We supply pressure controllers to builders of ultra-high-vacuum chambers and buy in the sensors.
We now need our own nude Bayard-Alpert ion gauge: a hot-filament gauge without an envelope, bolted to a port with its electrodes inside the chamber.

1. Volume is 1,500 a year, at a works cost of €250 or less.
2. It closes a CF40 port: fixed flange 69.9 mm across and 12.7 thick, six 6.7 mm holes on 58.7. The port tube has a 35 mm bore. Reach is at most 85 mm into the chamber from the flange face and 22 mm behind the flange.
3. It reads nitrogen from 3e-11 to 1e-4 mbar, with a sensitivity of at least 10 per mbar, mounted any way up.
4. Our controller heats the filament with up to 3.5 A at 5 V. The filament floats at +30 V, the grid at +180 V and the ion collector at 0 V. It degasses the grid with 40 W at 500 V. Keep 1 mm between metal at different voltages, port wall included.
5. It takes our existing plug, which has sockets for six 1.5 mm pins: one central, five in seven even places on a 25.4 mm circle (three neighbours for the filaments, two opposite for the grid). Pin tips sit 7 mm inside the guard's rim. The 36 mm plug body enters the guard. Two opposite lugs, 16 mm wide with inner faces on 40 mm, enter in line with a grid pin and turn behind a 42.5 mm lip. A 2.5 mm key, 4 mm from the rim and midway between the grid pins, guides it.
6. It bears repeated bakes at 450 °C and 1 bar from outside, leaking less than 1e-9 mbar l/s.
7. A burnt-out filament must not stop measurement or open the chamber. Customers renew filaments on the bench with hand tools. One accidental venting while lit must not destroy it.
8. The maker is a vacuum-instrument shop. It stocks fine wire in 0.1 mm steps only, and has few people who can make leak-tight joints by hand.

The designer's answer:

**Seventeen and a half millimetres of radius**

The port and the plug settle most of the layout. The port leaves a radius of 17.5 mm, and the plug puts five pins at 12.7 mm. I run the pins straight through the flange, so the filaments also stand at about 12.7 and the grid goes inside them.

A large grid gives electrons a longer path through the gas, so I want it as wide as it can be. A 24 mm cage would come within 0.2 mm of the 1 mm filament legs, whose inner sides lie at radius 12.2. The couplers that make the filaments replaceable come further in, to 11.15, so with a 1 mm gap the cage may not pass radius 10.15 beside them. I settle on a band 19.6 mm across and a winding 19.5 across.

The reach allowance is 85 mm. I end the cage at 74.2 mm, which leaves room for about 42 mm of winding above the feedthroughs.

**Six pins through the wall**

The air pushes on the closed bore with 0.101 N/mm² × π/4 × 38.2² = 116 N. Strength is therefore easy; the 450 °C bake is the hard part. Sealing glass has a strain point near 440 °C, too low for repeated bakes. I take alumina insulators, 5.7 mm across, brazed to thin Kovar. At 6.35 mm their Kovar caps would come within 1.17 mm of the port wall, and the play between port and cap can take nearly 0.4 of that. Trimming the step at the caps' mouths would gain only 0.1 mm and cost room for braze filler.

Finished feedthroughs could be bought and welded in singly, but that is six leak-tight welds per gauge, 9,000 a year, from people the shop is short of. The cost aim points the same way. I put all six in one header and braze them in one vacuum furnace run, with gold-copper. Sleeves and caps are drawn from strip, and the pins are cold headed with a 3 mm bead that sits on the cap and sets their height. All are Kovar, nickel plated for the braze.

Steel outgrows alumina. Across the sleeve, (17.5 − 7)e-6 × 430 K × 6.0 mm is 0.027 mm in diameter. Cooling from the braze, at some 900 °C or more, asks about twice that once. A sleeve 0.2 mm thick can follow only by yielding, and needs free length for it. I neck the insulator to 5.25 mm at its foot, so 2 mm of sleeve, ten thicknesses, stands clear before the ceramic begins to hold it. The braze then has 1.2 mm of overlap.

The header could be one piece with the flange, but the furnace would then soften the knife edge. So the 304L flange is turned from a forged slug, its whole gasket seat in one chucking so that no tool mark crosses it. The header is turned separately from remelted 304L bar, which has no stringers to leak along. The feedthroughs bar a laser from the vacuum side, so I weld from behind: the header's lip and the flange's lip, each 1 mm deep, end flush and are fused right through. The pressure puts 116 N / (π × 35 × 1 mm²), about 1 MPa, on that weld. A gap of 0.4 mm round the header vents the root, and a skirt keeps the weld's heat away from the brazes.

The plug guard is turned from 304L tube and stitched into the flange's back, with a separate key pin welded through it. It carries no vacuum.

**A cage that is mostly holes**

Degassing puts 40 W into about 1,050 mm² of fine wire. At an emissivity of 0.25 that is roughly 1,000 °C, an estimate to be tested. Tungsten would bear it but turns brittle in the welds; tantalum stays ductile, so the cage wires are tantalum.

A free-standing helix is simpler, but nothing would hold its turns on the axis when hot, and its open ends would let ions escape. I use two crossed hairpin stays of 0.4 mm wire, with 17 turns of 0.2 mm wire outside them at a pitch of 2.45. The winding covers 0.2/2.45, or 8%, and four stay legs about 3% more, so the grid is about 89% open. Wire of 0.1 mm would be more open, but it has a quarter of the section to keep its shape between stays. Rings close the ends: three between the crossed stays, two on four bent spokes. A nickel band gathers stays and spokes, and two nickel tabs tie it to the grid pins.

The collector sets the low end of the range. X-rays from the grid knock electrons off it, which looks like ion current, and a thinner wire catches fewer. I take tungsten of 0.1 mm, the thinnest stocked. Lying horizontal, its 49 mm free length sags by wL⁴/8EI = 0.55 mm. A 0.2 mm wire would sag a quarter of that but catch twice the X-rays, so I accept the sag. An earthed can, 13 mm across with a 3 mm hole, hides the thick collector pin from the grid and keeps evaporated metal off its insulator.

**Filaments that a customer can change**

Plain tungsten needs some 1,850 °C for useful emission and burns when air gets in. Thoria-coated iridium emits at about 1,400 °C and tolerates air, but thoria is mildly radioactive, and bagging spent ribbons wouldn't keep its dust off the customer who changes one. So I buy iridium ribbon coated with yttria, 0.9 mm wide, rated 4 V and 12 W, and count on about the same heat until its emission is tested. That is 3 A. The two Kovar pins in series add about 25 mΩ, or 0.08 V.

Two ribbons share a middle return rod. When one fails, the supply moves to the other outer pin.

Ribbons welded to the flange's own pins would be the cheapest, but no customer could change them on the bench. Instead, both legs, the rod and the ribbons form a unit on an alumina arc, and three couplers clamp it to the pins with small set screws. A centred bore would put a 4.8 mm coupler about 0.6 mm from the band. I move the bore 0.75 mm off centre, away from the screws, and the gap becomes 1.35. The screws face straight outward; turned 25° aside, their ends would come within 1.32 mm of the port wall, too near once play is counted.

A hot ribbon grows by 36 mm × 7e-6 × 1,380 K, about 0.35 mm. Slack would bring it toward the grid. A molybdenum foil yoke on the rod pulls both ribbons. Its stem is bent 7° past square; the ears lie 5 mm from the stem's bend, so they can follow 5 × tan 7° = 0.6 mm.

**Order of work**

The feedthroughs are brazed, the header welded into the flange and the seal tested with helium before anything delicate goes on. Guard and key pin follow, then collector, then shield. The cage is wound and welded on a grooved mandrel, which is drawn out through the band before the near end goes in. The cage is centred on the collector and its tabs welded to the pins. Couplers and filament unit come last, with the screws at about 0.15 Nm.

**Against the brief**

- Volume: not shown. Drawn, headed and turned pieces suit 1,500 a year, but the winding alone takes 69 spot welds a gauge, 103,500 a year, and the hours for them have to be worked out.
- Cost: not costed. One furnace run for all six feedthroughs, one seal weld and bought ribbons serve it. Pieces and hours have to be priced against the €250 before release.
- Port: met. The flange follows CF40: 69.9 mm across, 12.7 thick, six 6.7 mm holes on 58.7. The widest parts beyond its face, the caps and the pin screws, span 32 mm in the 35 mm bore.
- Reach: met, 74.2 mm of the 85 into the chamber and 19.3 of the 22 behind the flange.
- Range and sensitivity: to be tested; I expect about 19 per mbar.
- Any position: the collector stays 2 mm or more from the grid's metal with its 0.55 mm sag. The effect on the reading is to be tested.
- Filament supply: to be tested. By rating, ribbon and pins take 3 A at about 4.1 V, which leaves 0.9 V for the yoke, the rods and the clamped joints. Whether the yttria coat emits enough within 3.5 A and 5 V, and how long it lasts, have to be tested too.
- Degassing at 40 W and 500 V: to be tested.
- Gaps: met to the port wall, not yet shown inside the gauge. There the smallest is 1.35 mm, from a coupler to the band. The coupler's pin and the collector's can each be 0.175 off, which leaves 1.0, just the limit, and nothing for setting the cage. The brazing jigs must hold the pins closer than their fits do; how close has to be worked out. To the port wall the gap is 1.5 mm, from the caps' mouths and the pin screws' ends. Play can take 0.4 mm of that: about 0.1 in each of two gasket seats, 0.025 round the header, 0.05 at each of the three fits from seat to sleeve, ceramic and cap, and 0.025 round the pin. That leaves 1.1 mm, so a screw may be up to 0.1 mm over length.
- Plug: met on sizes. The lugs' inner faces lie at a radius of 20 mm. A key pin's head 1 mm high would reach 20.05, and lugs that reach more than about 2.5 mm from the rim could rub on it. At 0.5 mm high it reaches 19.6 and stays 0.4 mm inside them, against the plug's 0.15 mm of play.
- 1 bar: met, with about 1 MPa on the weld. The header's plate, taken as solid, bears 1.24 × 0.101 × (16.5/3.6)² = 2.6 MPa, and under 10 even if the holes treble that; 304L yields near 85 MPa at 450 °C.
- Bakes and leak rate: to be tested. The sleeve's foot yields with the steel in each bake, so repeated cycles matter most here.
- Filament failure: the second ribbon and the clamped unit provide for it. That the loose ends of a broken ribbon stay off the grid, 3.4 mm away, is to be tested, and so is whether the silver-plated screws still turn after the bakes.
- Venting while lit: to be tested.
- Wire stock and labour: met, with 0.1, 0.2, 0.4 and 0.5 mm wire and only one leak-tight joint made outside the furnace.

Other costs of these choices: halogens shorten filament life, and the M2.5 × 2.5 dog-point screws are a special length.

design.py (build123d, millimetres) builds the pieces and their assembly, and ends with product, the parts list, where each made piece names the folder of its shop programs. Its other words: bodies: what moves as one, the first standing still; joins: how the copies of a body hold; order: each copy with the way it comes from, and how far; show: about six seconds of the product at work; stands: false if it is held, hung or bolted down; mounted: what a wall, door or bench holds; part_of: the larger machine; yearly: how many are made in a year; spec: the ratings, loads, sizes and flows of such a product.

FILE: design.py
"""Nude Bayard-Alpert ion gauge: cage grid, two ribbon filaments, CF40 flange with pin guard.

Heights (_Z) run along the gauge's axis from the flange face into the vacuum; angles turn about it.
"""
from math import asin, atan, cos, degrees, hypot, radians, sin, tan

from build123d import *


# Flange: CF40 (2.75 inch), non-rotatable
FLANGE_D, FLANGE_T, FLANGE_CHAMFER = 69.9, 12.7, 0.6
BOLTS, BOLT_CIRCLE, BOLT_HOLE, BOLT_CHAMFER = 6, 58.7, 6.7, 0.3
RECESS_D, KNIFE_D, KNIFE_Z, FLOOR_Z = 48.3, 41.9, -0.65, -1.2  # seat of the CF40 copper gasket
KNIFE_FLANK, KNIFE_BACK = 20, 0.3
ROOT_FLAT = 1.5  # room for the face bars, outside the gasket's bite
ROOT_Z = KNIFE_Z - ((RECESS_D - KNIFE_D) / 2 - ROOT_FLAT) * tan(radians(KNIFE_FLANK))
RIM_GROOVE_W, RIM_GROOVE_DEPTH = 1.0, 0.3
LEAK_W, LEAK_DEPTH = 1.5, 0.7
SOCKET_D = 38.2  # takes the header in front and the guard behind
GUARD_SOCKET, SOCKET_CHAMFER = 2, 0.5  # the chamfers of header and guard clear the sockets' corners
WELD_D, WELD_LIP, WELD_PLAY = 35, 1, 0.05  # two like lips end flush, open to the laser from behind
WELD_Z = GUARD_SOCKET - FLANGE_T

# Header and feedthroughs: one in the middle, five on seven even places
HEADER_D, HEADER_Z, HEADER_ROUND = 37.4, -3.5, 1.5  # the open gap round it vents the weld's root
HEADER_T, HEADER_HOLE, SEAT_DEPTH, SEAT_PLAY = 4, 4.4, 0.4, 0.1
HEADER_H, HOLLOW_D = HEADER_Z - WELD_Z, WELD_D - 2 * WELD_LIP  # a skirt keeps the weld off the brazes
SEAT_Z = HEADER_Z - SEAT_DEPTH
PIN_CIRCLE_R, PIN_STEP, COMMON_ANGLE = 12.7, 360 / 7, 238
GRID_ANGLE = COMMON_ANGLE - 180
RIBBON_ANGLES = [COMMON_ANGLE - PIN_STEP, COMMON_ANGLE + PIN_STEP]
FILAMENT_ANGLES = [RIBBON_ANGLES[0], COMMON_ANGLE, RIBBON_ANGLES[1]]
GRID_ANGLES = [GRID_ANGLE + PIN_STEP / 2, GRID_ANGLE - PIN_STEP / 2]
FEEDTHROUGHS = [(0, 0)]  # the collector's, inside the shield
FEEDTHROUGHS += [(PIN_CIRCLE_R * cos(radians(a)), PIN_CIRCLE_R * sin(radians(a))) for a in FILAMENT_ANGLES + GRID_ANGLES]
BRAZE_PLAY, CERAMIC_PLAY = 0.05, 0.1  # the metallising takes 0.03 of the latter
INSULATOR_D, INSULATOR_L = 5.7, 19.3  # slim enough to keep the caps 1.5 from the port wall
INSULATOR_BORE, INSULATOR_CHAMFER = 1.8, 0.4  # the bore steadies the pin against the plug
NECK_D, NECK_L, NECK_TAPER = 5.25, 2.2, 0.6  # leaves ten thicknesses of sleeve free to flex between steel and ceramic
NECK = [(NECK_D / 2, 0), (NECK_D / 2, NECK_L - NECK_TAPER), (INSULATOR_D / 2, NECK_L)]
SEAL_BORE, SEAL_T, SEAL_BEND = INSULATOR_D + CERAMIC_PLAY, 0.3, 0.6
SLEEVE_H, SLEEVE_T, SLEEVE_FOOT_D, SLEEVE_ROUND = 3.4, 0.2, 8.6, 0.3
SLEEVE_R, SEAT_D = (SEAL_BORE + SLEEVE_T) / 2, SLEEVE_FOOT_D + SEAT_PLAY
SLEEVE_FOOT = [(SLEEVE_FOOT_D / 2, SLEEVE_T / 2), (SLEEVE_R, SLEEVE_T / 2)]
CAP_H, CAP_MOUTH, CAP_FLARE = 6, 0.8, 0.1  # the stepped mouth holds the braze filler
CAP_Z = SEAT_Z + INSULATOR_L + SEAL_T
PIN_D, GRID_PIN_Z, PIN_CHAMFER = 1.5, 30, 0.2
BEAD_D, BEAD_RIM, BEAD_H = 3, 0.3, 0.8  # upset on each pin and brazed flat on its cap
PIN_FOOT_Z, PIN_Z = -25, 20.8  # the key meets the plug well before the pins; pin and leg meet in the coupler

# Pin guard
GUARD_D, GUARD_BORE, GUARD_END_Z, LIP_D, LIP_T, LIP_ROUND = 38.1, 36.3, -32, 42.5, 0.9, 0.8
GUARD_L = WELD_Z - GUARD_END_Z
NOTCH_W, NOTCH_D = 17, 39.7
KEY_D, KEY_L, KEY_HOLE, KEY_HEIGHT = 2.5, 3, 2.6, 4  # indexes the plug
KEY_HEAD_D, KEY_HEAD_H, KEY_ROUND = 4, 0.5, 0.4  # low enough to pass inside the plug's lugs
KEY_TURN = GRID_ANGLE - GRID_ANGLES[0]

# Collector and shield
SHIELD_D, SHIELD_Z, SHIELD_T, SHIELD_BEND, SHIELD_HOLE, SHIELD_FOOT_D = 13, 25, 0.4, 0.8, 3, 16
SHIELD_SEAT = 0.2  # centres the foot on the header
SHIELD_H = SHIELD_Z - HEADER_Z + SHIELD_SEAT
COLLECTOR_Z = 70
COLLECTOR_WIRE = 0.1
COLLECTOR_LAP, COLLECTOR_JOG, COLLECTOR_BEND = 3, (0.3, 2), 1  # its foot lies on the side of the pin
SIDE_OF_PIN = (PIN_D + COLLECTOR_WIRE) / 2
COLLECTOR_PATH = [(SIDE_OF_PIN, -COLLECTOR_LAP), (SIDE_OF_PIN, COLLECTOR_JOG[0]), (0, COLLECTOR_JOG[1]), (0, COLLECTOR_Z - PIN_Z)]

# Grid cage: two crossed hairpins carry the winding, and rings close both ends against the ions
STAY_R, STAY_WIRE, STAY_BEND, CAGE_Z = 9.4, 0.4, 0.6, 74
FINE_WIRE = 0.2
BAND_Z, BAND_W, BAND_T, BAND_GAP = 22, 4.5, 0.2, 0.1
BAND_R = STAY_R + STAY_WIRE / 2
STAY_H = CAGE_Z - BAND_Z - 1
WINDING_Z, WINDING_PITCH, WINDING_TURNS = 31.2, 2.45, 17
STAY_PATH = [(STAY_R, -STAY_H), (STAY_R, 0), (-STAY_R, 0), (-STAY_R, -STAY_H)]
SET_DOWN = 0.04  # crossed wires sink into each other in the weld
CROSSING = (STAY_WIRE + FINE_WIRE) / 2 - SET_DOWN  # between the middles of two welded wires
WINDING_R = STAY_R + CROSSING
SMALL_RING_D, MIDDLE_RING_D, LARGE_RING_D = 6.3, 11.8, 16
SPOKES, SPOKE_WIRE, SPOKE_BEND, SPOKE_Z, SPOKE_LEG, SPOKE_L = 4, 0.5, 0.75, 29.5, 6, 7
SPOKE_R = BAND_R - SPOKE_WIRE / 2
SPOKE_PATH = [(SPOKE_R, -SPOKE_LEG), (SPOKE_R, 0), (SPOKE_R - SPOKE_L, 0)]
NEAR_RING_Z = SPOKE_Z + (SPOKE_WIRE + FINE_WIRE) / 2 - SET_DOWN
SPOKE_ANGLES = [GRID_ANGLE + (k + 0.5) * 360 / SPOKES for k in range(SPOKES)]

# Band tabs: a wrap round the grid pin, a radial leg, and a foot on the band
TAB_BEND, TAB_FLAT, TAB_FOOT, TAB_WRAP = 0.3, 0.4, 18, 180
TAB_REACH = BAND_R + 2 * BAND_T + TAB_BEND
TAB_SLANT = degrees(asin((PIN_D / 2 + BAND_T + TAB_BEND) / hypot(TAB_REACH, TAB_FLAT)) + atan(TAB_FLAT / TAB_REACH))
TAB_LEG = PIN_CIRCLE_R - TAB_REACH * cos(radians(TAB_SLANT)) - TAB_FLAT * sin(radians(TAB_SLANT))

# Couplers and the replaceable filament unit
COUPLER_D, COUPLER_L, COUPLER_CHAMFER = 4.8, 8, 0.2  # stands clear of the brazes at both ends
SCREW_D, SCREW_L, SCREW_PITCH, SCREW_SPACING, SCREW_TURN = 2.5, 2.5, 0.45, 3.2, 0  # facing straight out keeps the screws' ends off the port wall
SCREW_KEY, SCREW_SOCKET, SCREW_CHAMFER, SCREW_CORE = 1.3, 1, 0.3, SCREW_D - SCREW_PITCH
DOG_D, DOG_L = 1.5, 0.63  # ISO 4028's short dog meets pin or leg while the thread is clear of the tap's run-out
THREAD_L = SCREW_L - DOG_L
TAP_DEPTH, CORE_DEPTH = 2.95, 3.65  # blind and flat, so that pin and leg lie on solid metal; the bore vents it
LEAD_IN = 0.4  # countersinks of the bore
BORE_OFFSET, SLIP_PLAY = 0.75, 0.2  # the bore lies off centre, away from the screws
COUPLER_SHIFT = BORE_OFFSET + SLIP_PLAY / 2  # the screws press pin and leg against the back of the bore
LEG_D, LEG_Z, ROD_Z = 1, 35, 74
HOLDER_Z, HOLDER_T, HOLDER_W, HOLDER_SPAN, HOLDER_ROUND = 25.5, 3.5, 4, 128, 0.3
EYELET_D, EYELET_HEAD_D, EYELET_HEAD_T = 1.8, 2.8, 0.3
RIBBON_W, RIBBON_T, RIBBON_Z = 0.9, 0.05, 31  # over the coat; the iridium in it is about 0.012 thick
RIBBON_R = PIN_CIRCLE_R + LEG_D / 2
YOKE_Z, YOKE_T, YOKE_W, YOKE_SPAN, YOKE_BEND = 72.5, 0.15, 0.9, 120, 0.2
YOKE_R = RIBBON_R + 0.45
TONGUE_W, STEM_L, EAR_L = 1.2, 6, 1.6
YOKE_PRELOAD = 7  # degrees past square at the stem: the ears follow 0.6, a hot ribbon grows 0.35
YOKE_TONGUES = [(0, RIBBON_R, STEM_L), (-PIN_STEP, RIBBON_R + RIBBON_T, EAR_L), (PIN_STEP, RIBBON_R + RIBBON_T, EAR_L)]  # angle, inner face, length
RIBBON_L = YOKE_Z - YOKE_BEND - RIBBON_Z

UP = (Align.CENTER, Align.CENTER, Align.MIN)
DOWN = (Align.CENTER, Align.CENTER, Align.MAX)


def make_flange():
    rim, back = FLANGE_D / 2, -FLANGE_T
    with BuildPart() as flange:
        with BuildSketch(Plane.XZ) as section:
            Polygon((rim, back), (rim, 0), (RECESS_D / 2, 0), (RECESS_D / 2, ROOT_Z), (RECESS_D / 2 - ROOT_FLAT, ROOT_Z),
                    (KNIFE_D / 2, KNIFE_Z), (KNIFE_D / 2 - KNIFE_BACK, FLOOR_Z), (SOCKET_D / 2, FLOOR_Z),
                    (SOCKET_D / 2, WELD_Z + WELD_LIP), (WELD_D / 2, WELD_Z + WELD_LIP),
                    (WELD_D / 2, WELD_Z), (SOCKET_D / 2, WELD_Z), (SOCKET_D / 2, back), align=None)
            chamfer(section.vertices().group_by(Axis.X)[-1], FLANGE_CHAMFER)
            with Locations((rim, back / 2)):
                Rectangle(2 * RIM_GROOVE_DEPTH, RIM_GROOVE_W, mode=Mode.SUBTRACT)
        revolve(axis=Axis.Z)
        for face in (Plane.XY, Plane.XY.offset(back).reverse()):
            with Locations(face), PolarLocations(BOLT_CIRCLE / 2, BOLTS):
                CounterSinkHole(BOLT_HOLE / 2, BOLT_HOLE / 2 + BOLT_CHAMFER, counter_sink_angle=90)
        with PolarLocations(BOLT_CIRCLE / 2, 2, 90):  # helium leak-test grooves
            Box(rim - KNIFE_D / 2, LEAK_W, LEAK_DEPTH, align=DOWN, mode=Mode.SUBTRACT)
    return flange.part


def make_header():
    with BuildPart() as header:
        Cylinder(HEADER_D / 2, HEADER_H - WELD_LIP, align=DOWN)
        fillet(header.edges().sort_by(Axis.Z)[-1], HEADER_ROUND)
        chamfer(header.edges().sort_by(Axis.Z)[0], SOCKET_CHAMFER)
        Cylinder((WELD_D - WELD_PLAY) / 2, HEADER_H, align=DOWN)
        with Locations((0, 0, -HEADER_T)):
            Cylinder(HOLLOW_D / 2, HEADER_H, align=DOWN, mode=Mode.SUBTRACT)
        Hole((SHIELD_FOOT_D + SEAT_PLAY) / 2, SHIELD_SEAT)
        with Locations(*FEEDTHROUGHS):
            CounterBoreHole(HEADER_HOLE / 2, SEAT_D / 2, SEAT_DEPTH)
    return header.part


def make_guard():
    with BuildPart() as guard:
        Cylinder(LIP_D / 2, LIP_T, align=UP)
        Cylinder(GUARD_D / 2, GUARD_L, align=UP)
        fillet(guard.edges().filter_by(GeomType.CIRCLE).group_by(Axis.Z)[1].sort_by(SortBy.RADIUS)[0], LIP_ROUND)
        chamfer(guard.edges().sort_by(Axis.Z)[-1], SOCKET_CHAMFER)
        Hole(GUARD_BORE / 2)
        with BuildSketch():  # two notches let the plug's lock past the lip
            Rectangle(2 * LIP_D, NOTCH_W)
            Circle(NOTCH_D / 2, mode=Mode.SUBTRACT)
        extrude(amount=LIP_T, mode=Mode.SUBTRACT)
        with Locations(Rot(Z=KEY_TURN) * Pos(GUARD_D / 2, 0, KEY_HEIGHT) * Rot(Y=90)):
            Hole(KEY_HOLE / 2, 2 * LIP_T)
    return guard.part


def make_key_pin():
    with BuildPart() as key:
        Cylinder(KEY_HEAD_D / 2, KEY_HEAD_H, align=UP)
        fillet(key.edges().sort_by(Axis.Z)[-1], KEY_ROUND)
        Cylinder(KEY_D / 2, KEY_L, align=DOWN)
    return key.part


def drawn_wall(t, bend, *corners):
    """Sheet of thickness t, turned about the axis through corners (r, z) of its middle."""
    with BuildPart() as wall:
        with BuildSketch(Plane.XZ):
            with BuildLine():
                FilletPolyline(*corners, radius=bend + t / 2)
            trace(line_width=t)
        revolve(axis=Axis.Z)
    return wall.part


def make_sleeve():
    return drawn_wall(SLEEVE_T, SLEEVE_ROUND, *SLEEVE_FOOT, (SLEEVE_R, SLEEVE_H))


def make_insulator():
    with BuildPart() as insulator:
        Cylinder(INSULATOR_D / 2, INSULATOR_L, align=UP)
        chamfer(insulator.edges().filter_by(GeomType.CIRCLE), INSULATOR_CHAMFER)
        with BuildSketch(Plane.XZ):
            Polygon(*NECK, (INSULATOR_D / 2, 0), align=None)
        revolve(axis=Axis.Z, mode=Mode.SUBTRACT)
        Hole(INSULATOR_BORE / 2)
    return insulator.part


def make_cap():
    wall, floor, step = (SEAL_BORE + SEAL_T) / 2, -SEAL_T / 2, CAP_MOUTH - CAP_H
    return drawn_wall(SEAL_T, SEAL_BEND, ((PIN_D + BRAZE_PLAY) / 2, floor), (wall, floor), (wall, step + SEAL_T),
                      (wall + CAP_FLARE, step), (wall + CAP_FLARE, -CAP_H))


def straight_wire(d, length, broken):
    with BuildPart() as wire:
        Cylinder(d / 2, length, align=UP)
        chamfer(wire.edges().filter_by(GeomType.CIRCLE), broken)
    return wire.part


def beaded_pin(top):
    """Its origin lies under the bead."""
    with BuildPart() as pin:
        with Locations((0, 0, PIN_FOOT_Z - CAP_Z)):
            add(straight_wire(PIN_D, top - PIN_FOOT_Z, PIN_CHAMFER))
        Cylinder(BEAD_D / 2, BEAD_RIM, align=UP)
        with Locations((0, 0, BEAD_RIM)):
            Cone(BEAD_D / 2, PIN_D / 2, BEAD_H - BEAD_RIM, align=UP)
    return pin.part


def make_short_pin():
    return beaded_pin(PIN_Z)


def make_grid_pin():
    return beaded_pin(GRID_PIN_Z)


def make_filament_leg():
    return straight_wire(LEG_D, LEG_Z - PIN_Z, PIN_CHAMFER / 2)


def make_support_rod():
    return straight_wire(LEG_D, ROD_Z - PIN_Z, PIN_CHAMFER / 2)


def make_shield():
    wall, foot, top = (SHIELD_D - SHIELD_T) / 2, SHIELD_T / 2, SHIELD_H - SHIELD_T / 2
    return drawn_wall(SHIELD_T, SHIELD_BEND, (SHIELD_FOOT_D / 2, foot), (wall, foot), (wall, top), (SHIELD_HOLE / 2, top))


def bent_wire(d, corners, radius):
    """Round wire through corners (x, z), starting upward."""
    with BuildPart() as wire:
        with BuildLine(Plane.XZ):
            FilletPolyline(*corners, radius=radius)
        with BuildSketch(Plane.XY.offset(corners[0][1])), Locations((corners[0][0], 0)):
            Circle(d / 2)
        sweep()
    return wire.part


def make_collector():
    return bent_wire(COLLECTOR_WIRE, COLLECTOR_PATH, COLLECTOR_BEND)


def make_stay():
    return bent_wire(STAY_WIRE, STAY_PATH, STAY_BEND)


def make_spoke():
    return bent_wire(SPOKE_WIRE, SPOKE_PATH, SPOKE_BEND)


def make_winding():
    with BuildPart() as winding:
        with BuildLine():
            coil = Helix(WINDING_PITCH, WINDING_TURNS * WINDING_PITCH, WINDING_R)
        with BuildSketch(Plane(coil @ 0, z_dir=coil % 0)):
            Circle(FINE_WIRE / 2)
        sweep(is_frenet=True)
    return winding.part


def wire_ring(d):
    with BuildPart() as ring:
        Torus(d / 2, FINE_WIRE / 2)  # one turn whose ends meet in the weld on a stay or spoke, drawn closed
    return ring.part


def make_small_ring():
    return wire_ring(SMALL_RING_D)


def make_middle_ring():
    return wire_ring(MIDDLE_RING_D)


def make_large_ring():
    return wire_ring(LARGE_RING_D)


def make_band():
    with BuildPart() as band:
        with BuildSketch():
            Circle(BAND_R + BAND_T)
            Circle(BAND_R, mode=Mode.SUBTRACT)
            Rectangle(2 * BAND_R, BAND_GAP, align=(Align.MIN, Align.CENTER), mode=Mode.SUBTRACT)  # welded seam
        extrude(amount=BAND_W)
    return band.part


def make_band_tab():
    with BuildPart() as tab:
        with BuildSketch():
            with BuildLine():
                wrap = CenterArc((PIN_CIRCLE_R, 0), (PIN_D + BAND_T) / 2, 90 - TAB_WRAP, TAB_WRAP)
                PolarLine(wrap @ 0, TAB_FLAT, direction=-(wrap % 0))
                leg = PolarLine(wrap @ 1, TAB_LEG, direction=wrap % 1)
                heel = JernArc(leg @ 1, leg % 1, TAB_BEND + BAND_T / 2, TAB_SLANT - 90)
                flat = PolarLine(heel @ 1, TAB_FLAT, direction=heel % 1)
                foot = JernArc(flat @ 1, flat % 1, BAND_R + 1.5 * BAND_T, TAB_FOOT)
                PolarLine(foot @ 1, TAB_FLAT, direction=foot % 1)
            trace(line_width=BAND_T)
        extrude(amount=BAND_W / 2, both=True)
    return tab.part


def make_coupler():
    with BuildPart() as coupler:
        Cylinder(COUPLER_D / 2, COUPLER_L)
        chamfer(coupler.edges().filter_by(GeomType.CIRCLE), COUPLER_CHAMFER)
        for end, d in ((Plane.XY, LEG_D + SLIP_PLAY), (Plane.XY.rotated((180, 0, 0)), PIN_D + SLIP_PLAY)):
            with Locations(end), Locations((-BORE_OFFSET, 0, COUPLER_L / 2)):
                CounterSinkHole(d / 2, d / 2 + LEAD_IN, COUPLER_L / 2, counter_sink_angle=90)
        with Locations(Plane.YZ.offset(COUPLER_D / 2)), GridLocations(0, SCREW_SPACING, 1, 2):
            Hole(SCREW_D / 2, TAP_DEPTH)
            Hole(SCREW_CORE / 2, CORE_DEPTH)
    return coupler.part


def make_set_screw():
    with BuildPart() as screw:
        Cylinder(SCREW_D / 2, THREAD_L, align=DOWN)
        chamfer(screw.edges().sort_by(Axis.Z)[0], SCREW_CHAMFER)
        Cylinder(DOG_D / 2, SCREW_L, align=DOWN)
        with BuildSketch():
            RegularPolygon(SCREW_KEY / 2, 6, major_radius=False)
        extrude(amount=-SCREW_SOCKET, mode=Mode.SUBTRACT)
    return screw.part


def make_holder():
    with BuildPart() as holder:
        with BuildSketch():
            with BuildLine():
                CenterArc((0, 0), PIN_CIRCLE_R, -HOLDER_SPAN / 2, HOLDER_SPAN)
            trace(line_width=HOLDER_W)
        extrude(amount=HOLDER_T)
        fillet(holder.edges().filter_by(Axis.Z), HOLDER_ROUND)
        with PolarLocations(PIN_CIRCLE_R, 3, -PIN_STEP, 3 * PIN_STEP):
            Hole((EYELET_D + CERAMIC_PLAY) / 2)
    return holder.part


def make_eyelet():
    with BuildPart() as eyelet:
        Cylinder(EYELET_HEAD_D / 2, EYELET_HEAD_T, align=UP)
        Cylinder(EYELET_D / 2, HOLDER_T, align=DOWN)
        Hole((LEG_D + BRAZE_PLAY) / 2)
    return eyelet.part


def make_yoke():
    with BuildPart() as yoke:
        with BuildSketch():
            with BuildLine():
                CenterArc((0, 0), YOKE_R + YOKE_W / 2, -YOKE_SPAN / 2, YOKE_SPAN)
            trace(line_width=YOKE_W)
        extrude(amount=YOKE_T)
        for angle, face, length in YOKE_TONGUES:  # the stem lies on the rod, an ear on each ribbon
            with BuildSketch(Plane.XZ.rotated((0, 0, angle))):
                with BuildLine():
                    middle = face + YOKE_T / 2
                    FilletPolyline((YOKE_R + YOKE_W / 2, YOKE_T / 2), (middle, YOKE_T / 2), (middle, -length), radius=YOKE_BEND + YOKE_T / 2)
                trace(line_width=YOKE_T)
            extrude(amount=TONGUE_W / 2, both=True)
    return yoke.part


def make_filament():
    with BuildPart() as ribbon:
        Box(RIBBON_T, RIBBON_W, RIBBON_L, align=(Align.MIN, Align.CENTER, Align.MIN))
    return ribbon.part


GAUGE = Location(Plane((0, 0, FLANGE_D / 2), x_dir=(0, 1, 0), z_dir=(1, 0, 0)))


def at(z, angle=0, r=0):
    """A place at height z, r out from the axis toward the angle."""
    return GAUGE * Rot(Z=angle) * Pos(r, 0, z)


def way(angle):
    return [0, cos(radians(angle)), sin(radians(angle))]


if __name__ == "__main__":
    sleeve, insulator, cap, short_pin, grid_pin = make_sleeve(), make_insulator(), make_cap(), make_short_pin(), make_grid_pin()
    stay, spoke, tab, small_ring, middle_ring = make_stay(), make_spoke(), make_band_tab(), make_small_ring(), make_middle_ring()
    coupler, screw, eyelet, leg, filament = make_coupler(), make_set_screw(), make_eyelet(), make_filament_leg(), make_filament()
    barrels = [at(PIN_Z, a, PIN_CIRCLE_R) * Rot(Z=SCREW_TURN) for a in FILAMENT_ANGLES]
    cage_ends = [at(NEAR_RING_Z, SPOKE_ANGLES[0]), at(CAGE_Z - CROSSING, GRID_ANGLE)]
    assembly = Compound(children=[
        at(0) * make_flange(),  # Flange-1
        at(HEADER_Z) * make_header(),  # Header-1
        at(GUARD_END_Z, GRID_ANGLES[0]) * make_guard(),  # Guard-1
        at(GUARD_END_Z + KEY_HEIGHT, GRID_ANGLE, GUARD_D / 2) * Rot(Y=90) * make_key_pin(),  # Key pin-1
        *[at(SEAT_Z) * Pos(p) * sleeve for p in FEEDTHROUGHS],  # Sleeve
        *[at(SEAT_Z) * Pos(p) * insulator for p in FEEDTHROUGHS],  # Insulator
        *[at(CAP_Z) * Pos(p) * cap for p in FEEDTHROUGHS],  # Cap
        *[at(CAP_Z) * Pos(p) * short_pin for p in FEEDTHROUGHS[:4]],  # Short pin
        *[at(CAP_Z) * Pos(p) * grid_pin for p in FEEDTHROUGHS[4:]],  # Grid pin
        at(PIN_Z) * make_collector(),  # Collector-1
        at(HEADER_Z - SHIELD_SEAT) * make_shield(),  # Shield-1
        at(BAND_Z, GRID_ANGLES[0]) * make_band(),  # Band-1
        at(BAND_Z + BAND_W / 2, GRID_ANGLES[0]) * tab,  # Band tab-1
        at(BAND_Z + BAND_W / 2, GRID_ANGLES[1]) * Rot(X=180) * tab,  # Band tab-2
        *[at(SPOKE_Z, a) * spoke for a in SPOKE_ANGLES],  # Spoke
        at(CAGE_Z - 2 * CROSSING, GRID_ANGLE) * stay,  # Stay-1
        at(CAGE_Z, GRID_ANGLE + 90) * stay,  # Stay-2
        *[end * small_ring for end in cage_ends],  # Small ring
        *[end * middle_ring for end in cage_ends],  # Middle ring
        cage_ends[1] * make_large_ring(),  # Large ring-1
        at(WINDING_Z, GRID_ANGLE - 90) * make_winding(),  # Winding-1
        *[place * Pos(X=COUPLER_SHIFT) * coupler for place in barrels],  # Coupler
        *[place * Pos(d / 2 + SCREW_L, 0, side * SCREW_SPACING / 2) * Rot(Y=90) * screw for side, d in ((-1, PIN_D), (1, LEG_D)) for place in barrels],  # Set screw
        at(HOLDER_Z, COMMON_ANGLE) * make_holder(),  # Holder-1
        *[at(HOLDER_Z + HOLDER_T, a, PIN_CIRCLE_R) * eyelet for a in FILAMENT_ANGLES],  # Eyelet
        *[at(PIN_Z, a, PIN_CIRCLE_R) * leg for a in RIBBON_ANGLES],  # Filament leg
        at(PIN_Z, COMMON_ANGLE, PIN_CIRCLE_R) * make_support_rod(),  # Support rod-1
        at(YOKE_Z, COMMON_ANGLE) * make_yoke(),  # Yoke-1
        *[at(RIBBON_Z, a, RIBBON_R) * filament for a in RIBBON_ANGLES],  # Filament
    ])


def made(name, material, finish):
    return {name: {"folder": name.lower().replace(" ", "_"), "material": material, "finish": finish}}


def copies(name, first, last):
    return [f"{name}-{k}" for k in range(first, last + 1)]


def put(names, direction, travel):
    return {"put": names, "from": direction, "travel": travel}


STEEL, KOVAR, NICKEL = "stainless steel 304L", "nickel alloy Kovar", "nickel alloy 200"
MOLY, TANTALUM, ALUMINA, COPPER = "molybdenum", "tantalum", "ceramic Al2O3", "copper OFHC"
VACUUM_SIDE, AIR_SIDE = [1, 0, 0], [-1, 0, 0]
PINS = copies("Short pin", 1, 4) + copies("Grid pin", 1, 2)
LEGS = ["Filament leg-1", "Support rod-1", "Filament leg-2"]
NEAR_RINGS, FAR_RINGS = ["Small ring-1", "Middle ring-1"], ["Small ring-2", "Middle ring-2", "Large ring-1"]
STAYS, ALL_SPOKES = copies("Stay", 1, 2), copies("Spoke", 1, SPOKES)

product = {
    "name": "Nude Bayard-Alpert ion gauge",
    "yearly": 1500,
    "pieces": {
        **made("Flange", STEEL, "stainless steel"),
        **made("Header", STEEL, "nickel"),
        **made("Guard", STEEL, "matt stainless steel"),
        **made("Key pin", STEEL, "stainless steel"),
        **made("Sleeve", KOVAR, "nickel"),
        **made("Insulator", ALUMINA, "white ceramic"),
        **made("Cap", KOVAR, "nickel"),
        **made("Short pin", KOVAR, "nickel"),
        **made("Grid pin", KOVAR, "nickel"),
        **made("Collector", "tungsten", "steel"),
        **made("Shield", STEEL, "stainless steel"),
        **made("Band", NICKEL, "nickel"),
        **made("Band tab", NICKEL, "nickel"),
        **made("Spoke", TANTALUM, "steel"),
        **made("Stay", TANTALUM, "steel"),
        **made("Small ring", TANTALUM, "steel"),
        **made("Middle ring", TANTALUM, "steel"),
        **made("Large ring", TANTALUM, "steel"),
        **made("Winding", TANTALUM, "steel"),
        **made("Coupler", STEEL, "stainless steel"),
        **made("Holder", ALUMINA, "white ceramic"),
        **made("Eyelet", COPPER, "copper"),
        **made("Filament leg", MOLY, "nickel"),
        **made("Support rod", MOLY, "nickel"),
        **made("Yoke", MOLY, "steel"),
        "Set screw": {"bought": "socket set screw with short dog point M2.5 x 2.5", "material": "stainless steel 316", "finish": "silver",  # silver plated against galling
                      "threads": [{"male": True, "d": SCREW_D, "pitch": SCREW_PITCH, "from": [0, 0, 0], "to": [0, 0, -THREAD_L]}]},
        "Filament": {"bought": "yttria-coated iridium filament ribbon 0.9 x 0.05 with bare ends, 4 V 12 W",
                     "material": "tungsten", "finish": "#d8d8d4 ceramic"},
    },
    "bodies": {"gauge": ["Flange-1"]},
    "joins": [
        # vacuum furnace, gold-copper on nickel, pins and legs in jigs of one pattern; each cap also on its ceramic's end; no fillets drawn
        *[[f"Sleeve-{k}", "Header-1", "braze"] for k in range(1, 7)],
        *[[f"Insulator-{k}", f"{seal}-{k}", "braze"] for k in range(1, 7) for seal in ("Sleeve", "Cap")],
        *[[pin, f"Cap-{k}", "braze"] for k, pin in enumerate(PINS, 1)],
        *[[f"Eyelet-{k}", other, "braze"] for k, leg in enumerate(LEGS, 1) for other in ("Holder-1", leg)],
        # laser: the header all round and right through the lips, from behind, since the feedthroughs bar the vacuum side;
        # the guard stitched in a jig that turns its key to the pins; the shield tacked so that its foot vents
        ["Header-1", "Flange-1", "weld"], ["Guard-1", "Flange-1", "weld"], ["Key pin-1", "Guard-1", "weld"], ["Shield-1", "Header-1", "weld"],
        # resistance spot welds; tantalum stays ductile in them, and the rod's nickel is the yoke's interlayer
        ["Collector-1", "Short pin-1", "weld"],
        *[[f"Band tab-{k}", other, "weld"] for k in (1, 2) for other in ("Band-1", f"Grid pin-{k}")],
        *[[wire, "Band-1", "weld"] for wire in STAYS + ALL_SPOKES],
        *[[ring, spoke, "weld"] for ring in NEAR_RINGS for spoke in ALL_SPOKES],
        *[[wire, stay, "weld"] for wire in FAR_RINGS + ["Winding-1"] for stay in STAYS],
        ["Yoke-1", "Support rod-1", "weld"],
        *[[f"Filament-{k}", other, "weld"] for k in (1, 2) for other in (f"Filament leg-{k}", "Yoke-1")],
    ],
    "order": [
        {"group": "feedthroughs", "steps": [
            {"put": ["Header-1"]},
            put(copies("Sleeve", 1, 6), VACUUM_SIDE, 10),
            put(copies("Insulator", 1, 6), VACUUM_SIDE, 10),
            put(copies("Cap", 1, 6), VACUUM_SIDE, 10),
            put(PINS, VACUUM_SIDE, 50)]},
        {"group": "filament unit", "steps": [
            {"put": ["Holder-1"]},
            put(copies("Eyelet", 1, 3), VACUUM_SIDE, 10),
            put(LEGS, VACUUM_SIDE, 15),
            put(["Yoke-1"], VACUUM_SIDE, 15),
            put(["Filament-1"], way(RIBBON_ANGLES[0] + 90), 5),
            put(["Filament-2"], way(RIBBON_ANGLES[1] + 90), 5)]},
        {"group": "near end", "steps": [
            {"put": ["Middle ring-1"]},
            put(ALL_SPOKES, AIR_SIDE, 10),
            put(["Small ring-1"], VACUUM_SIDE, 10)]},
        {"group": "cage", "steps": [  # wound and welded on a grooved mandrel, which leaves through the band before the near end goes in
            {"put": ["Band-1"]},
            put(["Stay-1"], VACUUM_SIDE, 15),
            put(FAR_RINGS, VACUUM_SIDE, 10),
            put(["Stay-2"], VACUUM_SIDE, 55),
            put(["Winding-1"], VACUUM_SIDE, 50),
            put(["@near end"], AIR_SIDE, 15),
            put(["Band tab-1"], way(GRID_ANGLES[0]), 10),
            put(["Band tab-2"], way(GRID_ANGLES[1]), 10)]},
        {"put": ["Flange-1"]},
        put(["@feedthroughs"], VACUUM_SIDE, 35),
        put(["Guard-1"], AIR_SIDE, 25),
        put(["Key pin-1"], way(GRID_ANGLE), 10),
        put(["Collector-1"], VACUUM_SIDE, 20),
        put(["Shield-1"], VACUUM_SIDE, 80),
        put(["@cage"], VACUUM_SIDE, 55),
        put(copies("Coupler", 1, 3), VACUUM_SIDE, 65),
        *[put([f"Set screw-{k}"], way(a + SCREW_TURN), 8) for k, a in enumerate(FILAMENT_ANGLES, 1)],
        put(["@filament unit"], VACUUM_SIDE, 60),
        *[put([f"Set screw-{k}"], way(a + SCREW_TURN), 8) for k, a in enumerate(FILAMENT_ANGLES, 4)],
    ],
    "show": [{"light": False, "seconds": 1}, {"light": True, "seconds": 5}],
    "stands": False,
    "mounted": ["Flange-1"],
    "part_of": "vacuum chamber",
    "spec": {
        "mates": [["Flange-1", "CF40 flange", [0, 0, FLANGE_D / 2], VACUUM_SIDE],
                  ["Guard-1", "six-pin gauge plug", [GUARD_END_Z, 0, FLANGE_D / 2], AIR_SIDE]],
        "vacuum": ["Flange-1", "Header-1", *[f"{name}-{k}" for name in ("Sleeve", "Insulator", "Cap") for k in range(1, 7)]],
        "mbar": 3e-11, "bake_c": 450,
        "volts": 500, "watts": 40,  # the grid while degassing; it measures at 180 V
        "hot": {"Filament-1": 1400, "Filament-2": 1400},  # one at a time, and only in mid span
        "loads": [{"on": "Header-1", "newtons": 116, "way": VACUUM_SIDE}],  # 1 bar of air
        "size": [106, FLANGE_D, FLANGE_D], "grams": 325,
    },
}
